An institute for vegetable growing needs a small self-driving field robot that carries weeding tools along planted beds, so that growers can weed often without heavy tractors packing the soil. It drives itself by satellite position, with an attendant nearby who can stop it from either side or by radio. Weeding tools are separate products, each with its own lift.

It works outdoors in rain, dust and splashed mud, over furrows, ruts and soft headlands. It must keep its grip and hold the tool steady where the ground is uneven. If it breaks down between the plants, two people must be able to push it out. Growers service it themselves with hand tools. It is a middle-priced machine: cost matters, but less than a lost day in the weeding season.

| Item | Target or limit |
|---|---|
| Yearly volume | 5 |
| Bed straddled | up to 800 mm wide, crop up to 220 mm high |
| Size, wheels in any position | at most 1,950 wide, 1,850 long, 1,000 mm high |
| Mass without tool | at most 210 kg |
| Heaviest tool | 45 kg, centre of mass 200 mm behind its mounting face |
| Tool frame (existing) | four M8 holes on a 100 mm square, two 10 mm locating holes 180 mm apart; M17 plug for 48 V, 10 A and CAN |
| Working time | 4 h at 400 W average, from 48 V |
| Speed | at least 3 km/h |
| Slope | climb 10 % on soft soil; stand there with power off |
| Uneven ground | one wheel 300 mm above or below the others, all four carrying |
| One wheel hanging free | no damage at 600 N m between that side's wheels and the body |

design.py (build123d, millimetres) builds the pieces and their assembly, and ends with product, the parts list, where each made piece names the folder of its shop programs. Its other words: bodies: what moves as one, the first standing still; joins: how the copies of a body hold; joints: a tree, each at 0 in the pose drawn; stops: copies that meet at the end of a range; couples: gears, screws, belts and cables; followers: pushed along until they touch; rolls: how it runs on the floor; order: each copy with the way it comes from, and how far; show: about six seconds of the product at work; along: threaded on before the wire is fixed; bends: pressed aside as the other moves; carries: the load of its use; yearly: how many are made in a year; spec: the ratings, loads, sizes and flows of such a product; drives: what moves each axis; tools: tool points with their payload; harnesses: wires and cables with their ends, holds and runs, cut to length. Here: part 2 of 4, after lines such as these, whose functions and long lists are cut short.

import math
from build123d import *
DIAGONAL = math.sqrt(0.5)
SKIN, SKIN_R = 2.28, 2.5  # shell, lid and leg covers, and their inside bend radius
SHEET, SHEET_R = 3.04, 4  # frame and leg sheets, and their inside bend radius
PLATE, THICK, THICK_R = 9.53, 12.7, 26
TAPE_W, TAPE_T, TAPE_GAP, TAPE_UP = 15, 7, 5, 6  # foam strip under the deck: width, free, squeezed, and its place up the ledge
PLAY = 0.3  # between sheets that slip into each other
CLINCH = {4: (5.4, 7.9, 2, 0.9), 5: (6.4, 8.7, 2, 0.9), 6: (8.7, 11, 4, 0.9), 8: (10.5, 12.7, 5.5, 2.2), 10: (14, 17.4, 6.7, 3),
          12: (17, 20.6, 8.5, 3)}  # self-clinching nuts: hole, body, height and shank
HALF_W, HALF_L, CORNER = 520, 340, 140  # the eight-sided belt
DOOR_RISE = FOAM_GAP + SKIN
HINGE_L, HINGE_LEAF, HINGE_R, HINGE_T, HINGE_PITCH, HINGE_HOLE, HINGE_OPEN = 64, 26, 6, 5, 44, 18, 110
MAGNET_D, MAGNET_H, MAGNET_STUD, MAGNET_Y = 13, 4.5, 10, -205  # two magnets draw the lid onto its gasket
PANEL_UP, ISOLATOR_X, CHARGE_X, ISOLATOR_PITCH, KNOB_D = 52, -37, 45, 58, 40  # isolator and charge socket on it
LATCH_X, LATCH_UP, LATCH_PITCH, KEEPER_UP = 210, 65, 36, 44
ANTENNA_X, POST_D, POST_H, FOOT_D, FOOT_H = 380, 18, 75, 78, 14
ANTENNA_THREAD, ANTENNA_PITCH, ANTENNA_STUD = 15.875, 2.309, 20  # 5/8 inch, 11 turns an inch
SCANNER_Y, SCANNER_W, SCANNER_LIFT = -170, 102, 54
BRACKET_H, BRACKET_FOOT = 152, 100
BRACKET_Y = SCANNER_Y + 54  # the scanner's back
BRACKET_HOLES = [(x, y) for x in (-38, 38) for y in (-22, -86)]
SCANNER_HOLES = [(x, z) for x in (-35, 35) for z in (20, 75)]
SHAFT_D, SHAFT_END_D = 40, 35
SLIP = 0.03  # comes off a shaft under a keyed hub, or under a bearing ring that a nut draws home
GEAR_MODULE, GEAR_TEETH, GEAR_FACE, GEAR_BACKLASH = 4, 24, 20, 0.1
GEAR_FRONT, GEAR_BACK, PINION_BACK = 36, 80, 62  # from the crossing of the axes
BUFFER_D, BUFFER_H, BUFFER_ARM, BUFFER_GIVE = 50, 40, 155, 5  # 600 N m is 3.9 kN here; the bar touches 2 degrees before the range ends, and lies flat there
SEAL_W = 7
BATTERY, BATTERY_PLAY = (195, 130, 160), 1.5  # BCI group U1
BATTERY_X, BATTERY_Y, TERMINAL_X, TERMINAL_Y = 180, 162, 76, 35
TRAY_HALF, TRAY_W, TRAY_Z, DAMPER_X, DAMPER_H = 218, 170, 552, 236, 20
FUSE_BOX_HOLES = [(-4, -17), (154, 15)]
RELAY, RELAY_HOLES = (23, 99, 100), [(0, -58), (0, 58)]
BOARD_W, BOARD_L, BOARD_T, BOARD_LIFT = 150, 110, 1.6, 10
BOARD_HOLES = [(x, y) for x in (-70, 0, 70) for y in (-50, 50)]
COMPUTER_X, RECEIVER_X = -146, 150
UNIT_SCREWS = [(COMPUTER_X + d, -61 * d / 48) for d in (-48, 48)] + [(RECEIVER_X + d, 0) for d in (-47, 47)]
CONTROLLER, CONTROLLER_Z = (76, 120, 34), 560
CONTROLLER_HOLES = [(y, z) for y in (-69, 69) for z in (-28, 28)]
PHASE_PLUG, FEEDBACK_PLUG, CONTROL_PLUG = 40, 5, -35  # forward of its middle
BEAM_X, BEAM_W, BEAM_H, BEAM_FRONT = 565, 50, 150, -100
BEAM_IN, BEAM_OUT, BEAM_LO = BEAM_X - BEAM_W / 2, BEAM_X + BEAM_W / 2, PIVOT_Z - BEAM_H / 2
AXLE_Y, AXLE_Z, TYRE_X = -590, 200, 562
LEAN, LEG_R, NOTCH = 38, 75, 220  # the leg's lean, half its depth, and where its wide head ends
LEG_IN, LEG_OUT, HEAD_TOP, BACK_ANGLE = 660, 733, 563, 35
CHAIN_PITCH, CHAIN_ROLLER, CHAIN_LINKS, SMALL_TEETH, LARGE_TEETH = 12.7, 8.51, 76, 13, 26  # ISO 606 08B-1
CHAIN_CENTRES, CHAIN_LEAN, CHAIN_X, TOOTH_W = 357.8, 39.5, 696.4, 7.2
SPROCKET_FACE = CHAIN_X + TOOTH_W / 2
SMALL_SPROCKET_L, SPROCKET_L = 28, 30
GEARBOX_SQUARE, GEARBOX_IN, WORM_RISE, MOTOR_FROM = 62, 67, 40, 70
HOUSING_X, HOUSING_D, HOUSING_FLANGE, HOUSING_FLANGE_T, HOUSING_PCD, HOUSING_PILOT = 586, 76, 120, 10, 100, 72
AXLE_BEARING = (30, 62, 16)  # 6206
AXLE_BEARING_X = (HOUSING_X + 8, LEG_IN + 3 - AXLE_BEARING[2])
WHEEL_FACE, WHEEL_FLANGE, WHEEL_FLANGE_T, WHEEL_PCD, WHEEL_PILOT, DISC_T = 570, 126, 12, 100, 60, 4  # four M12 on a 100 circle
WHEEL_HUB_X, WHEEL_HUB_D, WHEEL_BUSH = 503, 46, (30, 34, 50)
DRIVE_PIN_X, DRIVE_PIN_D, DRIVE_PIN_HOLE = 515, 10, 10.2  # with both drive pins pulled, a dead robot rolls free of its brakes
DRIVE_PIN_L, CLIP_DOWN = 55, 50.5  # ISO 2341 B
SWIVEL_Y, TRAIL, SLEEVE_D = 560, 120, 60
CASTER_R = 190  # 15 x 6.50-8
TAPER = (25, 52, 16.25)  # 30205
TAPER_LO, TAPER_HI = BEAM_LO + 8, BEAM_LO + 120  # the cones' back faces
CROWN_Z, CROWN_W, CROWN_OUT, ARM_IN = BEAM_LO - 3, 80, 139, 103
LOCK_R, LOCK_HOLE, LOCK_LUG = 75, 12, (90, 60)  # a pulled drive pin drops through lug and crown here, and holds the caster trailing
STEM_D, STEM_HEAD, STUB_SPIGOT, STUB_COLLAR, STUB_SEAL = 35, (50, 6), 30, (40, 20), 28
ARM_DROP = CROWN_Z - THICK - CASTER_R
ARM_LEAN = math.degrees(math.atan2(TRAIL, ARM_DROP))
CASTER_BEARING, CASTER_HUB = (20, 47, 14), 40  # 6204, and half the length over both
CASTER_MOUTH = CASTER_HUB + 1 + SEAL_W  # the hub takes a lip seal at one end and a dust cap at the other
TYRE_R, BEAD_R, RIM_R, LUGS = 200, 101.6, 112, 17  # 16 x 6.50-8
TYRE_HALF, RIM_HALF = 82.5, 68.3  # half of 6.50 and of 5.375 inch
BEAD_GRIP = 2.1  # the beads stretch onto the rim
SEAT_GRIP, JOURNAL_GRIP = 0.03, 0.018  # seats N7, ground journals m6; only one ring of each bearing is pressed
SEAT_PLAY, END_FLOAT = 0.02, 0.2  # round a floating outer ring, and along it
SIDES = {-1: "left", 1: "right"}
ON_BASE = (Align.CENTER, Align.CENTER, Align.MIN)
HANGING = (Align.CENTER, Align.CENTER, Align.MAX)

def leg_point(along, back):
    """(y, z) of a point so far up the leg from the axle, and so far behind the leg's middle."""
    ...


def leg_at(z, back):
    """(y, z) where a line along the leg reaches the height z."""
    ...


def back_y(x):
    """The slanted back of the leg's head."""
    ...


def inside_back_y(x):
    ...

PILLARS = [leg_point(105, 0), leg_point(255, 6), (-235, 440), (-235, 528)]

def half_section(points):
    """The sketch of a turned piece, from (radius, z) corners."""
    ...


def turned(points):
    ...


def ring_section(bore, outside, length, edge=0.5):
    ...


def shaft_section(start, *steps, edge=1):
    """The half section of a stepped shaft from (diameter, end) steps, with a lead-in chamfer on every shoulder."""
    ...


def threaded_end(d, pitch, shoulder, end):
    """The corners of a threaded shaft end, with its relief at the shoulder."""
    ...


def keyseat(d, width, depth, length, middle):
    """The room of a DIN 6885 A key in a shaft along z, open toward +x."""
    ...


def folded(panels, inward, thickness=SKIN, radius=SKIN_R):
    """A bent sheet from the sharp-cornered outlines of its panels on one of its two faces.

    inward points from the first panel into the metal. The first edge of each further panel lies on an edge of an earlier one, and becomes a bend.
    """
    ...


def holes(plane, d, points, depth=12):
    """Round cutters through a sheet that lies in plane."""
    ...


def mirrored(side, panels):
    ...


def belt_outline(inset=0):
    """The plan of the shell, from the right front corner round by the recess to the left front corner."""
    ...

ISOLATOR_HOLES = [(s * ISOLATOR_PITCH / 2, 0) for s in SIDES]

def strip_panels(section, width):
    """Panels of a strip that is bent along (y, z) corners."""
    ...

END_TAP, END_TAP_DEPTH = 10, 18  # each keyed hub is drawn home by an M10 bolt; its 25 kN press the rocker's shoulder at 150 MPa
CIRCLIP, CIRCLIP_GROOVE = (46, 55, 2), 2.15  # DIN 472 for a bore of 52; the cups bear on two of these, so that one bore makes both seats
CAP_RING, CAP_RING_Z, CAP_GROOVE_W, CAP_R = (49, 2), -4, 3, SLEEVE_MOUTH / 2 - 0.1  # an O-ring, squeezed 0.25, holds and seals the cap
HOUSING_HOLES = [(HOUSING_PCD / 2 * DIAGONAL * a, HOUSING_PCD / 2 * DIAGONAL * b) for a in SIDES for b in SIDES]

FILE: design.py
def leg_hood(side):
    """One strip over the head, down the front, round the foot and up the back of the leg."""
    out = LEG_OUT - SKIN
    brow, knee, notch = leg_at(HEAD_TOP, -LEG_R), leg_at(BEAM_LO, LEG_R), leg_point(NOTCH, -LEG_R)
    toe, heel, narrow = leg_point(0, -LEG_R), leg_point(0, LEG_R), LEG_IN + PLAY
    front = [[(BEAM_IN, *brow), (out, *brow), (out, back_y(out), HEAD_TOP), (BEAM_OUT, BEAM_FRONT, HEAD_TOP), (BEAM_IN, BEAM_FRONT, HEAD_TOP)],
             [(BEAM_IN, *brow), (out, *brow), (out, *toe), (narrow, *toe), (narrow, *notch), (BEAM_IN, *notch)]]
    rear = [[(narrow, *knee), (out, *knee), (out, inside_back_y(out) - PLAY, BEAM_LO), (narrow, inside_back_y(out) - PLAY, BEAM_LO)],
            [(narrow, *knee), (out, *knee), (out, *heel), (narrow, *heel)]]
    with BuildPart() as hood:
        add(folded(mirrored(side, front), (0, 0, -1)))
        fillet(hood.edges().sort_by(lambda e: (e.center() - Vector(side * narrow, *notch)).length)[0], 8)
        with BuildSketch(Plane.YZ.offset(side * narrow)):
            with Locations(Location((AXLE_Y, AXLE_Z), -LEAN)):
                Circle(LEG_R)
                Circle(LEG_R - SKIN, mode=Mode.SUBTRACT)
                Rectangle(3 * LEG_R, 2 * LEG_R, align=(Align.CENTER, Align.MIN), mode=Mode.SUBTRACT)
        extrude(amount=side * (out - narrow))
        add(folded(mirrored(side, rear), (0, 0, 1)))
    return hood.part


def make_left_leg_hood():
    return leg_hood(-1)


def make_right_leg_hood():
    return leg_hood(1)


def make_leg_side():
    rear, brow = back_y(LEG_OUT - SKIN), leg_at(HEAD_TOP, -LEG_R)
    with BuildPart() as plate:
        with BuildSketch(Plane.YZ) as outline:
            Polygon((rear, HEAD_TOP), brow, leg_point(0, -LEG_R), leg_point(0, LEG_R), leg_at(BEAM_LO, LEG_R), (rear, BEAM_LO), align=None)
            fillet(outline.vertices().sort_by_distance(brow)[0], SKIN + SKIN_R)
            fillet(outline.vertices().sort_by_distance(leg_at(BEAM_LO, LEG_R))[0], SKIN_R)
            with Locations((AXLE_Y, AXLE_Z)):
                Circle(LEG_R)
            with Locations(*PILLARS):
                Circle(3, mode=Mode.SUBTRACT)
        extrude(amount=SKIN / 2, both=True)
    return plate.part


# ======== Drive axles; z is the distance from the robot's middle

# The inboard bearing is pressed on the axle and floats in the housing; the outboard one is pressed into the housing and clamped on the axle
FLOATING_R, FIXED_R = (AXLE_BEARING[1] + SEAT_PLAY) / 2, (AXLE_BEARING[1] - SEAT_GRIP) / 2
HOUSING_END, HOUSING_WAIST, FLOATING_END = LEG_IN + 3, 55, AXLE_BEARING_X[0] + AXLE_BEARING[2] + END_FLOAT
HOUSING = shaft_section(HOUSING_X, (HOUSING_D, LEG_IN - HOUSING_FLANGE_T), (HOUSING_FLANGE, LEG_IN), (HOUSING_PILOT, HOUSING_END), edge=0.8)[1:-1] + [
    (FIXED_R + 0.8, HOUSING_END), (FIXED_R, HOUSING_END - 0.8), (FIXED_R, AXLE_BEARING_X[1]), (HOUSING_WAIST / 2, AXLE_BEARING_X[1]),
    (HOUSING_WAIST / 2, FLOATING_END), (FLOATING_R, FLOATING_END), (FLOATING_R, HOUSING_X + 0.8), (FLOATING_R + 0.8, HOUSING_X)]


def make_axle_housing():
    with BuildPart() as housing:
        revolve(half_section(HOUSING), Axis.Z)
        add(holes(Plane.XY.offset(LEG_IN), 9, HOUSING_HOLES, 3 * HOUSING_FLANGE_T), mode=Mode.SUBTRACT)
    return housing.part


WHEEL_HUB_END = WHEEL_FACE + WHEEL_FLANGE_T
AXLE_JOURNAL = (WHEEL_BUSH[0] - SLIP, WHEEL_HUB_X - END_FLOAT, WHEEL_HUB_END)  # diameter, from and to
AXLE_COLLAR = (40, WHEEL_HUB_END, AXLE_BEARING_X[0])  # the seal runs on it
AXLE_SEAT = (AXLE_BEARING[0] + JOURNAL_GRIP, AXLE_BEARING_X[0], AXLE_BEARING_X[0] + AXLE_BEARING[2] + 1)
AXLE_SHANK = (AXLE_BEARING[0] - SEAT_PLAY, AXLE_SEAT[2], LEG_IN + 5)
AXLE = [(r, AXLE_JOURNAL[1] - z) for r, z in threaded_end(16, 2, 0, 27)[::-1]] + shaft_section(
    AXLE_JOURNAL[1], AXLE_JOURNAL[::2], AXLE_COLLAR[::2], AXLE_SEAT[::2], AXLE_SHANK[::2], (28 - SLIP, SPROCKET_FACE - 1), edge=0.6)[1:]
AXLE_KEY = (28, 8, 4, 25, SPROCKET_FACE - SPROCKET_L / 2 - 2)
WHEEL_HOLES = [(WHEEL_PCD / 2 * a, WHEEL_PCD / 2 * b) for a, b in ((1, 0), (0, 1), (-1, 0), (0, -1))]
DRIVE_PIN_AT = Pos(0, 0, DRIVE_PIN_X) * Rot(0, 0, -45) * Rot(0, 90, 0)  # z lies along the pin, between two wheel bolts
WHEEL_HUB = shaft_section(WHEEL_HUB_X, (WHEEL_HUB_D, WHEEL_FACE - 6), (WHEEL_PILOT - 0.1, WHEEL_FACE), (WHEEL_FLANGE, WHEEL_HUB_END))[1:-1] + [
    (WHEEL_BUSH[1] / 2 + 0.5, WHEEL_HUB_END), (WHEEL_BUSH[1] / 2, WHEEL_HUB_END - 0.5), (WHEEL_BUSH[1] / 2, WHEEL_HUB_END - WHEEL_BUSH[2]),
    (WHEEL_BUSH[0] / 2 + 0.1, WHEEL_HUB_END - WHEEL_BUSH[2]), (WHEEL_BUSH[0] / 2 + 0.1, WHEEL_HUB_X + 0.5), (WHEEL_BUSH[0] / 2 + 0.6, WHEEL_HUB_X)]


def make_axle():
    with BuildPart() as axle:
        revolve(half_section(AXLE), Axis.Z)
        add(keyseat(*AXLE_KEY), mode=Mode.SUBTRACT)
        add(holes(Plane(DRIVE_PIN_AT), DRIVE_PIN_HOLE, [(0, 0)], WHEEL_HUB_D), mode=Mode.SUBTRACT)
        with Locations((0, 0, AXLE[-1][1])):
            Cylinder(END_TAP / 2, 2 * END_TAP_DEPTH, mode=Mode.SUBTRACT)
    return axle.part


def make_wheel_hub():
    """Runs on a bush on the axle; only the drive pin turns it."""
    with BuildPart() as hub:
        revolve(half_section(WHEEL_HUB), Axis.Z)
        add(holes(Plane.XY.offset(WHEEL_FACE), 12, WHEEL_HOLES, 3 * WHEEL_FLANGE_T), mode=Mode.SUBTRACT)
        add(holes(Plane(DRIVE_PIN_AT), DRIVE_PIN_HOLE, [(0, 0)], 2 * WHEEL_HUB_D), mode=Mode.SUBTRACT)
    return hub.part


AXLE_SPACER = ring_section(30.2, 38, AXLE_BEARING_X[1] - AXLE_BEARING_X[0] - AXLE_BEARING[2])
SPROCKET_SPACER = ring_section(30.2, 38, SPROCKET_FACE - SPROCKET_L - LEG_IN - 3)


def make_axle_spacer():
    return turned(AXLE_SPACER)


def make_sprocket_spacer():
    return turned(SPROCKET_SPACER)


# ======== Casters

def make_fork_crown():
    with BuildPart() as crown:
        with BuildSketch() as outline:
            Rectangle(CROWN_OUT, CROWN_W, align=(Align.MIN, Align.CENTER))
            fillet(outline.vertices().group_by(Axis.X)[-1], 12)
            Circle(CROWN_W / 2)
        extrude(amount=THICK)
        Hole((STEM_D + PLAY) / 2)
        with Locations((LOCK_R, 0)):
            Hole(LOCK_HOLE / 2)
    return crown.part


def make_fork_arm():
    """Its top edge lies on y = 0, and the axle trails toward +x."""
    boss = Vector(28, 0).rotate(Axis.Z, ARM_LEAN)
    axle = Vector(TRAIL, -ARM_DROP)
    with BuildPart() as arm:
        with BuildSketch():
            with BuildLine():
                Polyline(axle + boss, (CROWN_W / 2, 0), (-CROWN_W / 2, 0), axle - boss)
                ThreePointArc(axle - boss, axle + boss.rotate(Axis.Z, -90), axle + boss)
            make_face()
            with Locations(axle):
                Circle((STUB_SPIGOT + PLAY) / 2, mode=Mode.SUBTRACT)
        extrude(amount=PLATE / 2, both=True)
    return arm.part


def make_fork_rib():
    with BuildPart() as rib:
        with BuildSketch():
            Polygon((0, 0), (0, -190), (10, -190), (CROWN_OUT - ARM_IN - PLATE, 0), align=None)
        extrude(amount=PLATE / 2, both=True)
    return rib.part


STEM_TOP, STUB_END = TAPER_HI - 1.5 - CROWN_Z, CASTER_HUB - 1.5
# The stem comes up through the crown and is fillet-welded round its head; the stub axle is fillet-welded on both sides of the arm
STEM_SEAT = (TAPER[0] + JOURNAL_GRIP, TAPER_LO - CROWN_Z, TAPER_LO - CROWN_Z + 16)  # the lower cone is pressed on
STEM_SHANK = (TAPER[0] - SLIP, STEM_SEAT[2], STEM_TOP)  # the upper cone slides as the nut sets the play
STEM = shaft_section(-THICK - STEM_HEAD[1], (STEM_HEAD[0], -THICK), (STEM_D, STEM_SEAT[1]), STEM_SEAT[::2],
                     STEM_SHANK[::2])[:-1] + threaded_end(16, 2, STEM_TOP, STEM_TOP + 29)
STUB_AXLE = shaft_section(-ARM_IN - PLATE - 6, (STUB_SPIGOT, -ARM_IN), (STUB_COLLAR[0], STUB_COLLAR[1] - ARM_IN), (STUB_SEAL, -CASTER_HUB),
                          (CASTER_BEARING[0] - SLIP, STUB_END))[:-1] + threaded_end(16, 2, STUB_END, CASTER_HUB + 26)
CASTER_SPACER = ring_section(20.2, 27, 2 * (CASTER_HUB - CASTER_BEARING[2]))


def make_stem():
    return turned(STEM)


def make_stub_axle():
    return turned(STUB_AXLE)


def make_caster_spacer():
    return turned(CASTER_SPACER)


# ======== Sensor mounts

POST = shaft_section(0, (POST_D, POST_H), edge=0.5)[:-1] + threaded_end(ANTENNA_THREAD, ANTENNA_PITCH, POST_H, POST_H + ANTENNA_STUD)
POST_TAP_DEPTH = 18
ANTENNA_FOOT = [(4.5, 0), (FOOT_D / 2 - 0.5, 0), (FOOT_D / 2, 0.5), (FOOT_D / 2, 6), (FOOT_D / 2 - 2, 8), (20, 8), (14, FOOT_H), (4.5, FOOT_H)]


def make_antenna_post():
    with BuildPart() as post:
        revolve(half_section(POST), Axis.Z)
        Cylinder(4, 2 * POST_TAP_DEPTH, mode=Mode.SUBTRACT)
    return post.part


def make_antenna_foot():
    return turned(ANTENNA_FOOT)


def make_scanner_bracket():
    with BuildPart() as bracket:
        add(folded(strip_panels([(SHEET, BRACKET_H), (SHEET, 0), (-BRACKET_FOOT, 0)], SCANNER_W), (0, -1, 0), SHEET, SHEET_R))
        corners = bracket.edges().filter_by(lambda e: abs(e.length - SHEET) < 1e-4)
        fillet(corners.group_by(Axis.Z)[-1] + corners.group_by(Axis.Y)[0], 5)
        add(holes(Plane.XY, 5.5, BRACKET_HOLES), mode=Mode.SUBTRACT)
        add(holes(Plane.XZ, 5.5, [(x, SCANNER_LIFT + z) for x, z in SCANNER_HOLES]), mode=Mode.SUBTRACT)
    return bracket.part


def make_control_board():
    with BuildPart() as board:
        Box(BOARD_W, BOARD_L, BOARD_T, align=ON_BASE)
        with Locations(*BOARD_HOLES):
            Hole(1.6)
    return board.part


# ======== Bought: fasteners

ACROSS_FLATS = {4: 7, 5: 8, 6: 10, 8: 13, 10: 16, 12: 18, 16: 24}
WASHERS = {  # bore, outside, thickness
    "Heavy washer M8": (8.4, 26, 5), "Heavy washer M10": (10.5, 25, 4), "Heavy washer M12": (13, 30, 6), "Heavy washer M16": (17, 40, 6),
    "Wedge lock washer M8": (8.7, 16.6, 2.5), "Wedge lock washer M10": (10.7, 16.6, 2.5), "Wedge lock washer M12": (13, 25.4, 3.4),
    "Washer M16": (17, 30, 3), "Bonded seal": (8.7, 14, 1), "Sealing washer": (5.3, 10, 1)}


def hexagon(flats, height, z=0):
    with BuildPart() as prism:
        with BuildSketch(Plane.XY.offset(z)):
            RegularPolygon(flats / math.sqrt(3), 6)
        extrude(amount=height)
    return prism.part


def make_hex_bolt(d, length):
    with BuildPart() as bolt:
        add(hexagon(ACROSS_FLATS[d], {8: 5.3, 10: 6.4, 12: 7.5}[d]))
        Cylinder(d / 2, length, align=HANGING)
    return bolt.part


def make_cap_screw(d, length):
    head, key = {3: (5.5, 2.5), 4: (7, 3), 5: (8.5, 4), 6: (10, 5), 8: (13, 6), 10: (16, 8)}[d]
    with BuildPart() as screw:
        Cylinder(head / 2, d, align=ON_BASE)
        Cylinder(d / 2, length, align=HANGING)
        add(hexagon(key, d / 2, d / 2), mode=Mode.SUBTRACT)
    return screw.part


def make_button_screw(d, length):
    head, key = {4: (7.6, 2.5), 5: (9.5, 3)}[d]
    high = 0.55 * d
    with BuildPart() as screw:
        with BuildSketch(Plane.XZ):
            with BuildLine():
                Polyline((0.4 * d, high), (0, high), (0, -length), (d / 2, -length), (d / 2, 0), (head / 2, 0), (head / 2, 0.15 * high))
                RadiusArc((0.4 * d, high), (head / 2, 0.15 * high), 0.9 * d)
            make_face()
        revolve(axis=Axis.Z)
        add(hexagon(key, high, 0.3 * high), mode=Mode.SUBTRACT)
    return screw.part


def make_lock_nut(d):
    high = {4: 3.2, 5: 4.7, 6: 5.2, 8: 6.8, 10: 8.4, 12: 10.8, 16: 14.8}[d]
    with BuildPart() as nut:
        add(hexagon(ACROSS_FLATS[d], high))
        with Locations((0, 0, high)):
            Cone(0.47 * ACROSS_FLATS[d], 0.4 * ACROSS_FLATS[d], 0.3 * d if d > 4 else 1.8, align=ON_BASE)
        Hole(d / 2)
    return nut.part


def make_washer(bore, outside, thickness):
    with BuildPart() as washer:
        Cylinder(outside / 2, thickness, align=ON_BASE)
        Hole(bore / 2)
    return washer.part


def make_clinch_nut(d):
    hole, body, high, shank = CLINCH[d]
    return turned([(d / 2, -shank), (hole / 2, -shank), (hole / 2, 0), (body / 2, 0), (body / 2, high), (d / 2, high)])


def make_panel_nut(d, flats):
    with BuildPart() as nut:
        add(hexagon(flats, 4))
        Hole(d / 2)
    return nut.part


def make_key(width, height, length):
    with BuildPart() as key:
        with BuildSketch(Plane.YZ):
            SlotOverall(length, width, rotation=90)
        extrude(amount=height)
    return key.part


# ======== Bought: bearings, seals and buffers

def make_pillow_block(size):
    """Housing with the insert's outer ring. The shaft lies along z, and x is up."""
    hub, foot = size["top"] - size["h"], Plane.YZ.offset(-size["h"])
    with BuildPart() as block:
        with BuildSketch(foot):
            RectangleRounded(size["length"], size["width"], 0.3 * size["width"])
            with GridLocations(size["pitch"], 0, 2, 1):
                SlotOverall(*size["slot"], mode=Mode.SUBTRACT)
        extrude(amount=size["foot"])
        with BuildSketch():
            Circle(hub)
            Rectangle(size["h"], 2 * hub, align=(Align.MAX, Align.CENTER))
        extrude(amount=size["body"] / 2, both=True)
        with Locations(Rot(0, 0, 25) * Rot(0, 90, 0)):
            Cylinder(3, hub + 7, align=ON_BASE)  # grease nipple
        with Locations((0, 0, size["outer"]), (0, 0, -size["outer"])):
            Cylinder(size["seat"] / 2 - 2, size["outer"], mode=Mode.SUBTRACT)
        Hole(size["rim"] / 2 + 0.05)
    return block.part


def grub_screws(size):
    """The top faces of an insert's two grub screws, run down on the shaft."""
    return [Pos(0, 0, size["body"] / 2 + size["grub"] / 2 + 0.3) * Rot(0, 0, turn) * Rot(0, 90, 0) * Pos(0, 0, size["bore"] / 2 + size["grub"])
            for turn in (-45, 45)]


def make_grub_screw(d, length):
    with BuildPart() as screw:
        Cylinder(d / 2, length, align=HANGING)
        chamfer(screw.edges().sort_by(Axis.Z)[0], d / 6)
        add(hexagon(d / 2, -0.4 * d), mode=Mode.SUBTRACT)
    return screw.part


def make_block_ring(size):
    with BuildPart() as ring:
        with Locations((0, 0, -size["short"])):
            Cylinder(size["rim"] / 2, size["ring"], align=ON_BASE)
        with Locations(*grub_screws(size)):
            Cylinder(size["grub"] / 2, size["grub"] + 2, align=HANGING, mode=Mode.SUBTRACT)
        Hole(size["bore"] / 2)
    return ring.part


def ball_track(r, width):
    """Where a bearing's outer part, which takes in balls and seals, runs in the groove of its inner ring"""
    return [(r, width / 2 + 3), (r - 1.5, width / 2 + 1.5), (r - 1.5, width / 2 - 1.5), (r, width / 2 - 3)]


def make_bearing_outer(bore, outside, width):
    r, big = bore / 2 + 0.16 * (outside - bore) + 0.03, outside / 2
    return turned([(r, 0.5), (big - 4, 0.5), (big - 4, 0), (big, 0), (big, width), (big - 4, width), (big - 4, width - 0.5), (r, width - 0.5),
                   *ball_track(r, width)])


def make_bearing_inner(bore, outside, width):
    r = bore / 2 + 0.16 * (outside - bore)
    return turned([(bore / 2, 0), (bore / 2, width), (r, width), *ball_track(r, width), (r, 0)])


def make_taper_cone():
    return turned([(TAPER[0] / 2, 0), (19, 0), (19, 2.5), (23.5, 2.5), (23.5, 3.25), (20.5, 15), (TAPER[0] / 2, 15)])


def make_taper_cup():
    return turned([(23.52, 3.25), (TAPER[1] / 2, 3.25), (TAPER[1] / 2, TAPER[2]), (20.52, TAPER[2]), (20.52, 15)])


def make_shaft_seal(bore, outside):
    r, big = bore / 2, (outside + 0.25) / 2  # DIN 3760 press allowance
    return turned([(r + 1, 0), (big, 0), (big, SEAL_W), (big - 2, SEAL_W), (big - 2, 2), (r + 3, 2), (r + 3, 6), (r, 6), (r, 4.5)])


def make_cap_ring():
    with BuildPart() as ring:
        Torus(sum(CAP_RING) / 2, CAP_RING[1] / 2)
    return ring.part


def make_v_ring():
    """Sits on the half shaft; its lip runs on the belt, in z = 0, and needs no centring."""
    r = SHAFT_D / 2 - 0.5
    return turned([(r, 3), (r + 4.5, 0), (r + 5.2, 0.6), (r + 2, 3), (r + 5, 3), (r + 4, 7), (r, 7)])


def make_bush(bore, seat, length):
    return make_washer(bore, seat + 0.05, length)


def make_circlip():
    with BuildPart() as clip:
        add(make_washer(*CIRCLIP))
        Box(CIRCLIP[1], 16, CIRCLIP[2], align=(Align.MIN, Align.CENTER, Align.MIN), mode=Mode.SUBTRACT)
    return clip.part


def make_dust_cap():
    r = CASTER_BEARING[1] / 2
    return turned([(r - 1, -6), (r, -6), (r, 0), (r + 2, 0), (r + 2, 2), (r, 2), (r - 1, 18), (r - 5, 22), (0, 22), (0, 21), (r - 5.4, 21), (r - 2, 17.6)])


def make_drive_pin():
    with BuildPart() as pin:
        revolve(half_section(shaft_section(-DRIVE_PIN_L, (DRIVE_PIN_D, 0), (18, 4))), Axis.Z)
        add(holes(Plane.YZ, 3.2, [(0, -CLIP_DOWN)]), mode=Mode.SUBTRACT)
    return pin.part


def make_pin_clip():
    with BuildPart() as clip:
        with BuildLine() as wire:
            FilletPolyline((-14, 0), (30, 0), (30, 13), (20, 13), (7, 3.7), (0, 6.8), (-7, 3.7), (-13, 9), radius=3)
        with BuildSketch(Plane.YZ.offset(-14)):
            Circle(1.25)
        sweep(path=wire.wire())
    return clip.part


def make_deck_seal():
    """Foam strip on the belt's ledge, onto which the deck's screws draw the deck. The ledge begins in z = 0."""
    corners = belt_outline()
    with BuildPart() as tape:
        with BuildLine() as rim:
            Polyline((0, -HALF_L), *corners, close=True)
        with BuildSketch(Plane.YZ):
            with Locations(Location((-HALF_L, 0), 45) * Pos(TAPE_UP, 0)):
                Rectangle(TAPE_W, TAPE_T, align=Align.MIN)
        sweep(path=rim.wire(), transition=Transition.RIGHT)
    return tape.part


def make_buffer():
    return turned([(0, -28), (5, -28), (5, 0), (BUFFER_D / 2, 0), (BUFFER_D / 2, BUFFER_H), (0, BUFFER_H)])


def make_damper():
    return turned([(0, -18), (3, -18), (3, 0), (10, 0), (10, DAMPER_H), (3, DAMPER_H), (3, DAMPER_H + 18), (0, DAMPER_H + 18)])


# ======== Bought: gears, chain drive and gearmotor

def keyed_bore(d, width, top):
    with BuildPart() as bore:
        Cylinder(d / 2, 400)
        Box(top, width, 400, align=(Align.MIN, Align.CENTER, Align.CENTER))
    return bore.part


def make_mitre_gear(bore, hub, back, phase, keyway=None):
    """Straight bevel gear with its cone's apex at the origin. With phase 0 a tooth gap lies on x, with 0.5 a tooth."""
    cone = GEAR_MODULE * GEAR_TEETH / 2 / DIAGONAL  # at 45 degrees also the pitch radius on the back cone
    toe, tip, root = 1 - GEAR_FACE / cone, GEAR_MODULE, -1.25 * GEAR_MODULE
    pressure = math.radians(20)

    def point(scale, height, across=0):
        return Vector((cone + height) * DIAGONAL, across, (cone - height) * DIAGONAL) * scale

    def flank(height):
        roll = math.acos(min(cone * math.cos(pressure) / (cone + height), 1))
        turn = (math.pi * GEAR_MODULE / 2 + GEAR_BACKLASH) / (2 * cone) + math.tan(roll) - roll - math.tan(pressure) + pressure
        return (cone + height) * math.cos(turn) - cone, (cone + height) * math.sin(turn)

    def gap_section(scale):
        one, other = ([point(scale, h, s * w) for h, w in map(flank, (root, 0, tip + 1))] for s in SIDES)
        return Wire([Edge.make_three_point_arc(*one), Edge.make_line(one[2], other[2]), Edge.make_three_point_arc(*other[::-1]),
                     Edge.make_line(other[0], one[0])])

    rim = [(p.X, p.Z) for p in (point(toe, root - 2), point(toe, tip), point(1, tip), point(1, root - 4))]
    gap = Solid.make_loft([gap_section(toe - 0.03), gap_section(1.03)], ruled=True)
    with BuildPart() as gear:
        revolve(half_section([(0, GEAR_FRONT), (rim[0][0] - 3, GEAR_FRONT), *rim, (hub / 2, rim[-1][1]), (hub / 2, back), (0, back)]), Axis.Z)
        with PolarLocations(0, GEAR_TEETH, phase * 360 / GEAR_TEETH):
            add(gap, mode=Mode.SUBTRACT)
        if keyway:
            add(keyed_bore(bore, *keyway), mode=Mode.SUBTRACT)
        else:
            Cylinder(bore / 2, 2 * back, mode=Mode.SUBTRACT)
    return gear.part


def pitch_radius(teeth):
    return CHAIN_PITCH / 2 / math.sin(math.pi / teeth)


def make_sprocket(teeth, length, hub, bore, key_width, key_top):
    """Teeth about z = 0, hub toward -z, a gap on +x."""
    r, seat, half = pitch_radius(teeth), 0.52 * CHAIN_ROLLER, TOOTH_W / 2
    with BuildPart() as sprocket:
        revolve(half_section([(0, half), (r - 3, half), (r + 2.6, half - 1.3), (r + 2.6, 1.3 - half), (r - 3, -half), (hub / 2, -half),
                              (hub / 2, half - length), (0, half - length)]), Axis.Z)
        with BuildSketch():
            with PolarLocations(r, teeth):
                Circle(seat)
                Polygon((-0.4 * seat, -0.9 * seat), (4, -1.5 * seat), (4, 1.5 * seat), (-0.4 * seat, 0.9 * seat), align=None)
        extrude(amount=half, both=True, mode=Mode.SUBTRACT)
        add(keyed_bore(bore, key_width, key_top), mode=Mode.SUBTRACT)
    return sprocket.part


def chain_pins():
    """The pins, clockwise from the top of the small sprocket at the origin round the large one on +x."""
    small, large = pitch_radius(SMALL_TEETH), pitch_radius(LARGE_TEETH)
    spread = math.degrees(math.asin((large - small) / CHAIN_CENTRES))
    wrap = LARGE_TEETH * (0.5 + spread / 180)
    run = (CHAIN_LINKS - wrap - SMALL_TEETH * (0.5 - spread / 180)) / 2

    def on_small(turn):
        return Vector(0, small).rotate(Axis.Z, turn)

    def on_large(turn):
        return Vector(CHAIN_CENTRES, 0) + Vector(0, large).rotate(Axis.Z, turn)

    pins = []
    for k in range(CHAIN_LINKS):
        if k < run:
            pins.append(on_small(spread) + (on_large(spread) - on_small(spread)) * (k / run))
        elif k < run + wrap:
            pins.append(on_large(spread - (k - run) * 360 / LARGE_TEETH))
        elif k < 2 * run + wrap:
            pins.append(on_large(180 - spread) + (on_small(180 - spread) - on_large(180 - spread)) * ((k - run - wrap) / run))
        else:
            pins.append(on_small(180 - spread - (k - 2 * run - wrap) * 360 / SMALL_TEETH))
    return pins


def make_chain():
    pins = chain_pins()
    links = [Location((p + q) / 2, math.degrees(math.atan2(q.Y - p.Y, q.X - p.X))) for p, q in zip(pins, pins[1:] + pins[:1])]
    with BuildPart() as chain:
        with Locations(*pins):
            Cylinder(CHAIN_ROLLER / 2, 8)
        for places, start, thickness, height in ((links[::2], 3.9, 1.8, 11.8), (links[1::2], 5.7, 1.6, 10.8)):
            with BuildSketch(Plane.XY.offset(start), Plane.XY.offset(-start - thickness)):
                with Locations(*places):
                    SlotCenterToCenter(CHAIN_PITCH, height)
            extrude(amount=thickness)
    return chain.part


GEARBOX_HOLES = [(a * GEARBOX_SQUARE / 2, b * GEARBOX_SQUARE / 2) for a in SIDES for b in SIDES]
OUTPUT_SHOULDER, OUTPUT_END = SPROCKET_FACE - SMALL_SPROCKET_L - LEG_IN, SPROCKET_FACE - 1 - LEG_IN
OUTPUT_KEY = (20, 6, 3.5, 25, (OUTPUT_SHOULDER + OUTPUT_END) / 2)


def make_gearbox(side):
    """Worm gearbox size 40 with an output flange. The flange's face lies in z = 0, and x is up."""
    with BuildPart() as gearbox:
        with BuildSketch(Plane.XY.offset(-GEARBOX_IN)):
            with Locations((10, 0)):
                RectangleRounded(120, 100, 22)
        extrude(amount=36, both=True)
        Cylinder(34, GEARBOX_IN + 39, align=HANGING)
        Cylinder(55, 12, align=HANGING)
        with Locations(Location((WORM_RISE, 0, -GEARBOX_IN), (side * 90, 0, 0))):
            Cylinder(28, MOTOR_FROM, align=ON_BASE)
            with Locations((0, 0, MOTOR_FROM)):
                Box(80, 80, 9, align=HANGING)
        add(holes(Plane.XY, 8, GEARBOX_HOLES, 24), mode=Mode.SUBTRACT)
        Cylinder(12.55, 2 * (GEARBOX_IN + 30), mode=Mode.SUBTRACT)
    return gearbox.part


def make_gearbox_shaft():
    with BuildPart() as shaft:
        revolve(half_section(shaft_section(-GEARBOX_IN - 29.9, (25, OUTPUT_SHOULDER), (20, OUTPUT_END), edge=0.5)), Axis.Z)
        add(keyseat(*OUTPUT_KEY), mode=Mode.SUBTRACT)
        with Locations((0, 0, OUTPUT_END)):
            Cylinder(4, 40, mode=Mode.SUBTRACT)
    return shaft.part


MOTOR_LEAD, ENCODER_LEAD = (-66, 0, 42), (-52, 0, 42)  # the leads leave the terminal box here


def make_motor():
    """Stator case, spring brake and encoder cap along z from the flange; x is up."""
    with BuildPart() as motor:
        with BuildSketch() as case:
            Rectangle(80, 80)
            chamfer(case.vertices(), 10)
        extrude(amount=100)
        Cylinder(37, 130, align=ON_BASE)
        Cylinder(28, 150, align=ON_BASE)
        with Locations((MOTOR_LEAD[0] + 8, 0, MOTOR_LEAD[2])):
            Box(36, 36, 36, align=HANGING)
    return motor.part


# ======== Bought: wheels, about z

def tyre_section(crown, shoulder, wall):
    """The carcass between its beads."""
    with BuildSketch(Plane.XZ) as section:
        for inset, mode in ((0, Mode.ADD), (wall, Mode.SUBTRACT)):
            bead, edge = (BEAD_R - BEAD_GRIP, RIM_HALF - inset), (shoulder[0] - 0.9 * inset, shoulder[1] - 0.6 * inset)
            with BuildLine():
                for s in SIDES:
                    Line((bead[0], s * bead[1]), (RIM_R, s * bead[1]))
                    ThreePointArc((RIM_R, s * bead[1]), (142, s * (TYRE_HALF - inset)), (edge[0], s * edge[1]))
                ThreePointArc(edge, (crown - inset, 0), (edge[0], -edge[1]))
                Line(bead, (bead[0], -bead[1]))
            make_face(mode=mode)
    return section.sketch


LUG_ROWS = [(-9, 0, 181, TYRE_R, 14), (6, -6, 181, TYRE_R, 19), (38, -28, 176, 196, 20), (62, -39, 169, 189, 22), (73, -41, 157, 186, 24),
            (81, -43, 158, 182, 24)]  # across, behind the tip, root, top, width


def make_drive_tyre():
    with BuildPart() as lug:
        for z, y, root, top, width in LUG_ROWS:
            with BuildSketch(Plane.XY.offset(z)):
                foot = width / 2 + 0.15 * (top - root)
                Polygon((root, y - foot), (top, y - width / 2), (top, y + width / 2), (root, y + foot), align=None)
        loft(ruled=True)
    other = lug.part.mirror(Plane.XY)
    with BuildPart() as tyre:
        revolve(tyre_section(185, (176, 63), 8), Axis.Z)
        with PolarLocations(0, LUGS, 180):
            add(lug.part)
        with PolarLocations(0, LUGS, 180 + 180 / LUGS):
            add(other)
    return tyre.part


def make_caster_tyre():
    with BuildPart() as tyre:
        revolve(tyre_section(CASTER_R, (CASTER_R - 15, 60), 9), Axis.Z)
        for z, sunk in ((-36, 9), (-12, 4), (12, 4), (36, 9)):
            r = CASTER_R - sunk
            revolve(half_section([(r, z - 2), (r + 9, z - 2), (r + 9, z + 2), (r, z + 2)]), Axis.Z, mode=Mode.SUBTRACT)
    return tyre.part


def rim_section():
    """8 x 5.375 inch drop-centre rim."""
    outer = [(RIM_R, RIM_HALF + 4), (RIM_R, RIM_HALF), (BEAD_R, RIM_HALF), (BEAD_R, 40), (88, 26)]
    inner = [(85.5, 27), (BEAD_R - 2.5, 41), (BEAD_R - 2.5, RIM_HALF + 2.5), (RIM_R - 3, RIM_HALF + 2.5), (RIM_R - 2.5, RIM_HALF + 4)]
    return half_section(outer + [(r, -z) for r, z in outer[::-1] + inner[::-1]] + inner)


VALVE = Location((66, 66, -35), (0, 0, 45)) * Rot(0, 215, 0)


def make_drive_rim():
    with BuildPart() as rim:
        revolve(rim_section(), Axis.Z)
        with Locations((0, 0, WHEEL_FACE - TYRE_X)):
            Cylinder(86, DISC_T, align=HANGING)
        Hole(WHEEL_PILOT / 2)
        with Locations(*WHEEL_HOLES):
            Hole(6.5)
        with Locations(VALVE):
            Cylinder(4, 28, align=ON_BASE)
    return rim.part


def make_caster_rim():
    seat, inner = (CASTER_BEARING[1] - SEAT_GRIP) / 2, CASTER_HUB - CASTER_BEARING[2]
    hub = [(86, 1.5), (27, 1.5), (27, CASTER_MOUTH), (seat, CASTER_MOUTH), (seat, inner), (21, inner)]
    with BuildPart() as rim:
        revolve(rim_section(), Axis.Z)
        revolve(half_section(hub + [(r, -z) for r, z in hub[::-1]]), Axis.Z)
        with Locations(Rot(180, 0, 0) * VALVE):
            Cylinder(4, 28, align=ON_BASE)
    return rim.part

# ======== Bought: hinges and latches

def make_fixed_leaf():
    """The pin lies on x. This leaf is thicker by the door's rise, and has the stop."""
    lean = Vector(0, 1).rotate(Axis.Z, 90 - HINGE_OPEN)
    stop = [lean * r + lean.rotate(Axis.Z, 90) * (HINGE_R - HINGE_T) for r in (HINGE_R + 0.4, HINGE_R + 3)]
    with BuildPart() as leaf:
        with BuildSketch(Plane.YZ):
            Polygon((0, -HINGE_R - DOOR_RISE), (HINGE_LEAF, -HINGE_R - DOOR_RISE), (HINGE_LEAF, HINGE_T - HINGE_R), (11, HINGE_T - HINGE_R), (6, 8),
                    tuple(stop[1])[:2], tuple(stop[0])[:2], (0, 0), align=None)
            Circle(HINGE_R)
        extrude(amount=HINGE_L / 2, both=True)
        Cylinder(HINGE_R + 0.3, HINGE_L / 2, rotation=(0, 90, 0), mode=Mode.SUBTRACT)
        Cylinder(2.5, HINGE_L, rotation=(0, 90, 0))
        add(holes(Plane.XY, 5.5, [(s * HINGE_PITCH / 2, HINGE_HOLE) for s in SIDES], 40), mode=Mode.SUBTRACT)
    return leaf.part


def make_moving_leaf():
    with BuildPart() as leaf:
        with Locations((0, -HINGE_R - 0.3, -HINGE_R)):
            Box(HINGE_L, HINGE_LEAF - HINGE_R, HINGE_T, align=(Align.CENTER, Align.MAX, Align.MIN))
        with BuildSketch(Plane.YZ):
            Circle(HINGE_R)
            Polygon((0, -1), (-8, -1), (-8, -HINGE_R), (-2, -5), align=None)
            Circle(2.55, mode=Mode.SUBTRACT)
        extrude(amount=HINGE_L / 4 - 0.2, both=True)
        add(holes(Plane.XY, 5.5, [(s * HINGE_PITCH / 2, -HINGE_HOLE) for s in SIDES], 40), mode=Mode.SUBTRACT)
    return leaf.part


def make_lid_magnet():
    return turned([(0, -MAGNET_STUD), (2, -MAGNET_STUD), (2, 0), (MAGNET_D / 2, 0), (MAGNET_D / 2, MAGNET_H), (0, MAGNET_H)])


def make_strike_disc():
    with BuildPart() as disc:
        Cylinder(10, DOOR_RISE - MAGNET_H, align=ON_BASE)
    return disc.part


LEVER_PIN, BAIL_PIN, BAIL_TIP = (8, 7), (-8, 7.3), (34, 4)  # (y, z) on the hatch; the bail pulls below the lever's pin, past dead centre


def make_latch_base():
    with BuildPart() as base:
        with BuildSketch():
            with Locations((0, 3)):
                RectangleRounded(LATCH_PITCH + 12, 20, 3)
        extrude(amount=1.5)
        with Locations(*[(s * 6, LEVER_PIN[0], 0) for s in SIDES]):
            Box(1.6, 10, LEVER_PIN[1] + 4, align=ON_BASE)
        add(holes(Plane.YZ, 3, [LEVER_PIN], 15))
        add(holes(Plane.XY, 4.5, [(s * LATCH_PITCH / 2, 0) for s in SIDES]), mode=Mode.SUBTRACT)
    return base.part


def make_latch_lever():
    with BuildPart() as lever:
        with BuildSketch(Plane.YZ):
            Polygon((8, 11), (-12, 12), (-34, 10), (-34, 7), (-12, 1.5), (-3, 1.5), (8, 3), align=None)
            with Locations(LEVER_PIN):
                Circle(4)
            with Locations(LEVER_PIN, BAIL_PIN):
                Circle(1.55, mode=Mode.SUBTRACT)
        extrude(amount=5, both=True)
    return lever.part


def make_latch_bail():
    with BuildPart() as bail:
        with BuildSketch(Plane.YZ.offset(9), Plane.YZ.offset(-12)):
            SlotCenterPoint(tuple((a + b) / 2 for a, b in zip(BAIL_PIN, BAIL_TIP)), BAIL_TIP, 4.5)
        extrude(amount=3)
        add(holes(Plane.YZ, 3, [BAIL_PIN, BAIL_TIP], 20))
        with Locations(*[(s * 7.2, *BAIL_PIN) for s in SIDES]):
            Cylinder(2.1, 4, rotation=(0, 90, 0))
    return bail.part


def make_latch_keeper():
    hook, ledge = BAIL_TIP[0] - 1.5, BAIL_TIP[1] - 1.5
    with BuildPart() as keeper:
        with BuildSketch(Plane.XY.offset(-DOOR_RISE)):
            with Locations((0, KEEPER_UP - 3)):
                RectangleRounded(LATCH_PITCH + 12, 20, 3)
        extrude(amount=2)
        with BuildSketch(Plane.YZ):
            Polygon((hook - 1.5, -DOOR_RISE), (hook + 14, -DOOR_RISE), (hook + 12, ledge), (hook, ledge), (hook, 5), (hook + 2, 7), (hook + 1, 8.5),
                    (hook - 1.5, 6), align=None)
        extrude(amount=7, both=True)
        add(holes(Plane.XY, 4.5, [(s * LATCH_PITCH / 2, KEEPER_UP) for s in SIDES], 20), mode=Mode.SUBTRACT)
    return keeper.part


# ======== Bought: sensors and panel fittings; z = 0 is the panel's face

# Each fitting with an IP number is sold with a sealing ring sunk in its flange, which is left out
GLAND_H = 29


def make_gland(bore):
    with BuildPart() as gland:
        revolve(half_section([(0, -9), (10, -9), (10, 0), (11, 0), (11, 22), (10.5, 26), (7.5, GLAND_H), (0, GLAND_H)]), Axis.Z)
        add(hexagon(24, 6))
        add(hexagon(24, 11, 11))
        Hole(bore / 2)
    return gland.part


SOCKET_BACK, SOCKET_MOUTH, ELBOW = -12, 16, (48, 0, 36)  # the cable leaves the leg's plug upward, along x


def make_socket(fixing, flats, coupling):
    with BuildPart() as socket:
        Cylinder(fixing / 2, -SOCKET_BACK, align=HANGING)
        add(hexagon(flats, 4))
        Cylinder(coupling / 2, SOCKET_MOUTH, align=ON_BASE)
    return socket.part


def make_socket_cap():
    return turned([(8.5, 6), (10.5, 6), (10.5, SOCKET_MOUTH + 1), (9.5, SOCKET_MOUTH + 2), (0, SOCKET_MOUTH + 2), (0, SOCKET_MOUTH), (8.5, SOCKET_MOUTH)])


def make_leg_plug():
    with BuildPart() as plug:
        revolve(half_section([(11.5, 6), (14, 6), (14, 20), (12.5, 21), (12.5, ELBOW[2] + 10), (9, ELBOW[2] + 13), (0, ELBOW[2] + 13),
                              (0, SOCKET_MOUTH), (11.5, SOCKET_MOUTH)]), Axis.Z)
        with Locations(Location((0, 0, ELBOW[2]), (0, 90, 0))):
            Cylinder(9.5, ELBOW[0], align=ON_BASE)
        with BuildSketch(Plane.YZ.offset(ELBOW[0] - 14)):
            with Locations((0, ELBOW[2])):
                RegularPolygon(12.5, 6)  # the nut of its cable clamp
        extrude(amount=10)
    return plug.part


def make_antenna_base():
    with BuildPart() as base:
        revolve(half_section([(0, 0), (17, 0), (21, 12), (34, 23), (72, 31), (72, 33), (0, 33)]), Axis.Z)
        Cylinder(ANTENNA_THREAD / 2, 2 * ANTENNA_STUD + 4, mode=Mode.SUBTRACT)
        with Locations((34, 0, 10)):
            Cylinder(5.5, 16, align=ON_BASE)  # coaxial socket
    return base.part


def make_antenna_dome():
    with BuildPart() as dome:
        with BuildSketch(Plane.XZ):
            with BuildLine():
                Polyline((0, 25), (0, 0), (73, 0), (73, 5))
                Spline((73, 5), (62, 13), (35, 22), (0, 25), tangents=((-0.2, 1), (-1, 0)))
            make_face()
        revolve(axis=Axis.Z)
    return dome.part


def make_stop_switch():
    with BuildPart() as switch:
        revolve(half_section([(0, -48), (10, -48), (10, -16), (11, -16), (11, 0), (15, 0), (15, 12), (12, 18), (6.05, 18), (6.05, 0), (0, 0)]),
                Axis.Z)
    return switch.part


def make_stop_head():
    with BuildPart() as head:
        revolve(half_section([(0, 4), (6, 4), (6, 22), (15, 22), (17, 27), (17.5, 56), (0, 56)]), Axis.Z)
        fillet(head.edges().filter_by(GeomType.CIRCLE).sort_by(Axis.Z)[-1], 3)
    return head.part


def make_power_button():
    return turned([(0, -30), (11, -30), (11, 0), (13.5, 0), (13.5, 4), (12, 6), (9.5, 6), (9.5, 5), (9, 5), (9, 7), (0, 7)])


def make_puck_aerial():
    with BuildPart() as puck:
        Cylinder(23, 16, align=ON_BASE)
        fillet(puck.edges().sort_by(Axis.Z)[-1], 4)
        Cylinder(6, 12, align=HANGING)
    return puck.part


def make_reset_button():
    with BuildPart() as button:
        revolve(half_section([(0, -20), (6, -20), (6, 0), (8, 0), (8, 3), (5, 3), (5, 16), (0, 16)]), Axis.Z)
    return button.part


def make_reset_cap():
    with BuildPart() as cap:
        with Locations((0, 0, 16)):
            Cylinder(9, 16, align=ON_BASE)
        fillet(cap.edges().sort_by(Axis.Z)[-1], 5)
    return cap.part


def make_radio():
    with BuildPart() as radio:
        with Locations((0, 0, -SKIN)):
            Box(56, 70, 24, align=HANGING)
            Cylinder(6, SKIN + 6, align=ON_BASE)
    return radio.part


def make_whip():
    return turned([(6, 0), (10, 0), (10, 4), (8, 9), (3, 11), (2.5, 18), (1, 20), (1, 148), (1.6, 149), (1.6, 152), (0, 152), (0, 7), (6, 7)])


SCANNER_PLUGS = [(-14, -22), (14, 6)]
SCANNER_FOOT, SCANNER_SEAM, SCANNER_RIM = 6, 72, 94
HOOD_LUGS = [(x * (SCANNER_W / 2 - 1), y * (SCANNER_W / 2 - 1), SCANNER_SEAM) for x, y in ((-1, 0), (1, 0), (0, -1))]


def make_scanner_body():
    seam = make_washer(SCANNER_W - 1.5, SCANNER_W + 2, 0.8)
    with BuildPart() as body:
        with Locations((0, 0, SCANNER_FOOT)):
            Cylinder(SCANNER_W / 2, SCANNER_RIM - SCANNER_FOOT, align=ON_BASE)
        with Locations((0, 0, SCANNER_SEAM - 2)):
            add(seam, mode=Mode.SUBTRACT)
        with Locations((0, 0, SCANNER_FOOT)):
            Box(SCANNER_W - 12, BRACKET_Y - SCANNER_Y, SCANNER_RIM - SCANNER_FOOT, align=(Align.CENTER, Align.MIN, Align.MIN))
        with Locations(*HOOD_LUGS):
            Cylinder(5.1, SCANNER_RIM, align=ON_BASE, mode=Mode.SUBTRACT)
        add(holes(Plane.XZ.offset(SCANNER_W / 2), 4, [(-11, 58), (11, 58), (0, 47), (11, 47), (-11, 47)], 6), mode=Mode.SUBTRACT)  # status lamps
        add(holes(Plane.XZ.offset(SCANNER_Y - BRACKET_Y), 5, SCANNER_HOLES, 18), mode=Mode.SUBTRACT)
    return body.part


def make_scanner_base():
    with BuildPart() as base:
        Cone(SCANNER_W / 2 - 5, SCANNER_W / 2, SCANNER_FOOT, align=ON_BASE)
        with Locations(*SCANNER_PLUGS):
            Cylinder(6, 10, align=HANGING)  # M12 sockets
    return base.part


def make_scanner_hood():
    with BuildPart() as hood:
        revolve(half_section([(0, SCANNER_RIM), (SCANNER_W / 2, SCANNER_RIM), (SCANNER_W / 2, 100), (34, 104), (45, 136), (46.5, 136), (46.5, 153),
                              (0, 153)]), Axis.Z)
        fillet(hood.edges().filter_by(GeomType.CIRCLE).sort_by(Axis.Z)[-1], 6)
        with Locations(*HOOD_LUGS):
            Cylinder(5, SCANNER_RIM - SCANNER_SEAM + 5, align=ON_BASE)  # the lugs of its screws
    return hood.part


def make_scanner_plug():
    with BuildPart() as plug:
        Cylinder(9, 47, align=HANGING)
        with Locations(Location((0, 0, -39), (0, 90, 0))):
            Cylinder(5, 16, align=ON_BASE)
        Cylinder(6, 22, mode=Mode.SUBTRACT)
    return plug.part


def make_hatch_pull():
    with BuildPart() as pull:
        with BuildSketch():
            with Locations((0, 5)):
                RectangleRounded(32, 46, 4)
        extrude(amount=3)
        with Locations((0, 21, 6)):
            Cylinder(4, 28, rotation=(0, 90, 0))
        with BuildSketch(Location((0, 21, 5), (-15, 0, 0))) as tongue:
            Rectangle(24, 38, align=(Align.CENTER, Align.MAX))
            fillet(tongue.vertices().group_by(Axis.Y)[0], 10)
        extrude(amount=3)
        Cylinder(6, 8, align=HANGING)
    return pull.part


CHARGE_BACK = -22


def make_charge_socket():
    with BuildPart() as socket:
        revolve(half_section([(0, CHARGE_BACK), (11, CHARGE_BACK), (11, 0), (15, 0), (15, 3), (12, 3), (12, 12), (0, 12)]), Axis.Z)
        add(holes(Plane.XY.offset(12), 3, [(-5, 0), (5, 0)], 20), mode=Mode.SUBTRACT)
        add(holes(Plane.XY.offset(12), 1.5, [(-2, 6), (2, 6)], 20), mode=Mode.SUBTRACT)
    return socket.part


def make_breather():
    with BuildPart() as plug:
        add(hexagon(19, 5))
        Cylinder(9, 20, align=ON_BASE)
        fillet(plug.edges().sort_by(Axis.Z)[-1], 3)
        Cylinder(6, 9, align=HANGING)
    return plug.part


# ======== Bought: supply and electronics

STUD_Z = 18  # the terminal faces of the switchgear, above the shelf
FUSE_STUD, SWITCH_STUD, ISOLATOR_STUD, ISOLATOR_BACK = 25, 33, 17, -SKIN - 44
BOX_STUDS = {"minus": 25, "drive": 0, "service": -33}  # the fuse box's three buses
OUTLETS, OUTLET_Y, BOX_H = {name: 26 + 24 * k for k, name in enumerate(("charge", "converter", "tool", "left", "right"))}, -25, 34


def terminals(points, z):
    """M6 studs on their seats, with the nuts that clamp the ring terminals."""
    nut = hexagon(ACROSS_FLATS[6], 5, 1.6)
    with BuildPart() as studs:
        with Locations(*[(x, y, z) for x, y in points]):
            Cylinder(7, 8, align=HANGING)
            Cylinder(3, 12, align=ON_BASE)
            add(nut)
    return studs.part


def make_battery():
    with BuildPart() as battery:
        with BuildSketch():
            RectangleRounded(*BATTERY[:2], 6)
        extrude(amount=BATTERY[2])
        fillet(battery.edges().group_by(Axis.Z)[0], 3)
        add(terminals([(s * TERMINAL_X, -TERMINAL_Y) for s in SIDES], BATTERY[2] + 8))
    return battery.part


def make_switchgear(width, high, stud_x):
    """Fuse holder or contactor: a case on a two-hole foot, with a stud at each side."""
    with BuildPart() as unit:
        with BuildSketch():
            SlotOverall(74, 20, rotation=90)
            with GridLocations(0, 62, 1, 2):
                Circle(2.25, mode=Mode.SUBTRACT)
        extrude(amount=4)
        Box(2 * stud_x + 18, 26, STUD_Z - 8, align=ON_BASE)
        with BuildSketch():
            RectangleRounded(width, 46, 10)
        extrude(amount=high)
        add(terminals([(s * stud_x, 0) for s in SIDES], STUD_Z))
    return unit.part


def make_isolator():
    """It hangs behind the service panel, whose face lies in z = 0."""
    with BuildPart() as switch:
        with BuildSketch(Plane.XY.offset(-SKIN)):
            RectangleRounded(72, 50, 8)
        extrude(amount=ISOLATOR_BACK + SKIN + 8)
        with Locations(Rot(180, 0, 0)):
            add(terminals([(s * ISOLATOR_STUD, 0) for s in SIDES], -ISOLATOR_BACK))
        add(holes(Plane.XY, 4, ISOLATOR_HOLES, 24), mode=Mode.SUBTRACT)
        add(holes(Plane.XY, 12.1, [(0, 0)], 40), mode=Mode.SUBTRACT)
    return switch.part


def make_isolator_knob():
    with BuildPart() as knob:
        revolve(half_section([(0, -19.9), (6, -19.9), (6, 0.1 - SKIN), (KNOB_D / 2, 0.1 - SKIN), (KNOB_D / 2, 5), (0, 5)]), Axis.Z)
        Box(KNOB_D - 2, 10, 23, align=ON_BASE)
        add(holes(Plane.XZ, 7, [(10, 14)]), mode=Mode.SUBTRACT)  # for a padlock
    return knob.part


def make_fuse_box():
    """Three studs at its origin, and five keyed outlets, each with a blade fuse under the cover behind them."""
    with BuildPart() as box:
        with BuildSketch():
            with Locations((75, -4)):
                RectangleRounded(174, 80, 6)
            with Locations(*FUSE_BOX_HOLES):
                Circle(2.25, mode=Mode.SUBTRACT)
        extrude(amount=4)
        with Locations((78, -4)):
            Box(128, 80, BOX_H, align=ON_BASE)
        with Locations((78, 15, BOX_H)):
            Box(120, 36, 12, align=ON_BASE)
        with Locations(*[(0, y) for y in BOX_STUDS.values()]):
            Cylinder(7, STUD_Z - 8, align=ON_BASE)
        add(terminals([(0, y) for y in BOX_STUDS.values()], STUD_Z))
        with Locations(*[(x, OUTLET_Y, BOX_H) for x in OUTLETS.values()]):
            Box(16.4, 8.4, 5, mode=Mode.SUBTRACT)
    return box.part


def make_stud_cap():
    """Pushed over a terminal's nut once its ring is on; the ring's barrel is sleeved."""
    with BuildPart() as cap:
        revolve(half_section([(0, 2), (7, 2), (7, 12), (5, 14), (0, 14)]), Axis.Z)
        add(hexagon(ACROSS_FLATS[6] - 0.3, 6.6), mode=Mode.SUBTRACT)
        Cylinder(3.2, 12.5, align=ON_BASE, mode=Mode.SUBTRACT)
    return cap.part


def make_case(size, screws, sockets, fins=0):
    """An electronic unit with fixing ears, fins and the mouths of its sockets (middle, size)."""
    with BuildPart() as unit:
        with BuildSketch():
            with Locations(*screws):
                RectangleRounded(18, 18, 3)
                Circle(2.25, mode=Mode.SUBTRACT)
        extrude(amount=4)
        with BuildSketch():
            RectangleRounded(*size[:2], 4)
        extrude(amount=size[2])
        if fins:
            with Locations((0, 0, size[2])), GridLocations(10, 0, fins, 1):
                Box(6, size[1], 14, mode=Mode.SUBTRACT)
        for middle, mouth in sockets:
            with Locations(middle):
                Box(*mouth, mode=Mode.SUBTRACT)
    return unit.part


def make_computer():
    return make_case((120, 108, 48), [(x - COMPUTER_X, y) for x, y in UNIT_SCREWS[:2]],
                     [((35, 54, 20), (14, 5, 13.5)), ((0, 54, 20), (7.4, 12, 7.4)), ((35, -54, 20), (13, 24, 6)), ((-35, -54, 20), (8.4, 5, 8.4))],
                     10)


def make_receiver():
    return make_case((80, 100, 32), [(x - RECEIVER_X, y) for x, y in UNIT_SCREWS[2:]],
                     [((-25, -50, 18), (9, 13, 4)), ((0, -50, 18), (8.4, 5, 8.4)), ((25, -50, 18), (8.4, 5, 8.4))])


def make_converter():
    return make_case((90, 48, 42), [(0, -31), (0, 31)], [((45, 0, 20), (5, 16.4, 8.6)), ((20, 24, 26), (10.4, 12, 7.4))], 7)


def make_controller():
    """Its back lies in z = 0; y points to the robot's front on both sides."""
    width, length, high = CONTROLLER
    return make_case(CONTROLLER, [(z, y) for y, z in CONTROLLER_HOLES],
                     [((0, length / 2, 18), (21.5, 5, 10.5)), ((0, PHASE_PLUG, high), (8.5, 19.5, 16)), ((0, FEEDBACK_PLUG, high), (7.4, 13.4, 12)),
                      ((0, CONTROL_PLUG, high), (6.9, 20.3, 10)), *[((x, 0, high), (5, length, 14)) for x in (-30, -20, 20, 30)]])


RELAY_PLUG = (0, RELAY[1] / 2, 58)


def make_safety_relay():
    """Its terminal blocks are drawn as one plug"""
    return make_case(RELAY, RELAY_HOLES, [(RELAY_PLUG, (11.5, 12, 54.6))])


TRIM_WALL, TRIM_LIP, TRIM_L = 1.5, 5, 60


def make_edge_trim():
    with BuildPart() as trim:
        with BuildSketch():
            with Locations((0, -TRIM_WALL)):
                Rectangle(SHEET + 2 * TRIM_WALL, TRIM_WALL + TRIM_LIP, align=(Align.CENTER, Align.MIN))
            Rectangle(SHEET, TRIM_LIP, align=(Align.CENTER, Align.MIN), mode=Mode.SUBTRACT)
        extrude(amount=TRIM_L)
    return trim.part


def make_tie_mount():
    with BuildPart() as mount:
        Box(19, 19, 1.5, align=ON_BASE)
        Box(9, 6, 5, align=ON_BASE)
        with Locations((0, 0, 1.5)):
            Box(5, 6, 2, align=ON_BASE, mode=Mode.SUBTRACT)
    return mount.part


# ======== The list of pieces

GREEN, WHITE = "#6fcb2f paint", "white paint"
ALU_SHEET, ALU_BAR = "aluminium 5052-H32", "aluminium 6061-T6"
STEEL, WELD_STEEL, SHAFT_STEEL = "mild steel S235", "structural steel S355", "alloy steel 42CrMo4"
COARSE = {4: 0.7, 5: 0.8, 6: 1, 8: 1.25, 10: 1.5, 12: 1.75, 16: 2}
PIECES = {}


def thread(male, d, start, end, pitch=None):
    start, end = ([0, 0, p] if isinstance(p, (int, float)) else list(p) for p in (start, end))
    return {"male": male, "d": d, "pitch": pitch or COARSE[d], "from": start, "to": end}


def made(names, material, finish, *threads):
    for name in names.split(", "):
        PIECES[name] = {"folder": name.lower().replace(" ", "_"), "material": material, "finish": finish,
                        **({"threads": list(threads)} if threads else {})}


def bought(name, sold_as, material, finish, grams, *threads):
    PIECES[name] = {"bought": sold_as, "material": material, "finish": finish, "grams": grams, **({"threads": list(threads)} if threads else {})}


made("Front belt, Rear belt, Ledge corner, Lid, Hatch", ALU_SHEET, GREEN)
made("Belly, Deck, Left gusset, Right gusset, Bulkhead, Flank plate, Tool plate, Battery tray, Power shelf, Left leg hood, Right leg hood, Leg side",
     ALU_SHEET, WHITE)
made("Left deck gusset, Right deck gusset, Service panel", ALU_SHEET, WHITE)
made("Cross member", "aluminium 6061-T6", WHITE)
made("Bearing pad, Battery strap, Electronics tray", ALU_SHEET, "aluminium")
made("Scanner bracket", "stainless steel 304", "stainless steel")
made("Carrier, Axle housing, Sleeve cap", ALU_BAR, "aluminium")
made("Antenna post", ALU_BAR, "aluminium", thread(False, 8, 0, POST_TAP_DEPTH),
     thread(True, ANTENNA_THREAD, POST_H + 4, POST_H + ANTENNA_STUD, ANTENNA_PITCH))
made("Antenna foot", ALU_BAR, "black anodised aluminium")
made("Lid gasket, Lead seal, Hatch gasket, Battery pad", "foam", "black rubber")
made("Beam, Cheek, Left head floor, Right head floor, Head web, Left leg plate, Right leg plate, Pillar", STEEL, GREEN)
made("Left leg back, Right leg back", STEEL, WHITE)
made("Rocker hub, Leg doubler, Sleeve, Lock lug, Fork crown, Fork arm, Fork rib, Stem, Stub axle", WELD_STEEL, GREEN)
made("Half shaft", SHAFT_STEEL, "zinc steel")
made("Cross pin", SHAFT_STEEL, "blackened steel")
made("Thrust ring", "phosphor bronze", "bronze")
made("Axle, Wheel hub, End washer", "steel C45", "zinc steel")
made("Stop bar", WELD_STEEL, "zinc steel")
made("Axle spacer, Sprocket spacer, Caster spacer, Gear spacer, Bearing retainer", STEEL, "zinc steel")
made("Control board", "FR4", "green")

# Screws that have neither lock nut nor wedge lock washer go in with medium threadlocker, which also seals those that pass through the shell
for name, standard in {
        "Block bolt": "ISO4017 M12x55", "Wheel bolt": "ISO4017 M12x20", "Carrier bolt": "ISO4017 M10x70", "End bolt": "ISO4017 M10x25",
        **{f"Screw {size}": f"ISO4762 {size}" for size in ("M10x45", "M8x20", "M8x25", "M8x30", "M8x35", "M6x12", "M6x16", "M6x20", "M4x10", "M3x6")},
        "Button screw M5x10": "ISO7380 M5x10", "Button screw M5x16": "ISO7380 M5x16", "Button screw M4": "ISO7380 M4x10",
        **{f"Nut M{d}": f"ISO10511 M{d}" for d in (4, 5, 6, 8, 10, 16)}, "Washer M16": "ISO7089 M16", "Grub screw M8": "ISO4026 M8x8",
        **{f"Clinch nut M{d}": f"CLINCH M{d}" for d in (4, 5, 6)}, "Standoff": "STANDOFF M3x10"}.items():
    PIECES[name] = {"bought": standard, "finish": "zinc steel"}
PIECES["Blanking screw"] = {"bought": "ISO4026 M8x20", "finish": GREEN}
for d, grams in ((8, 4), (10, 9), (12, 16)):
    bought(f"Clinch nut M{d}", f"self-clinching nut M{d}, hardened steel, for a hole of {CLINCH[d][0]}", "steel", "zinc steel", grams,
           thread(False, d, -CLINCH[d][3], CLINCH[d][2]))
bought("Tool dowel", "stainless dowel pin 10 m6 x 24", "stainless steel 304", "stainless steel", 15)
PIECES["Sealing washer"] = {"bought": "NYLON M5", "finish": "white plastic"}
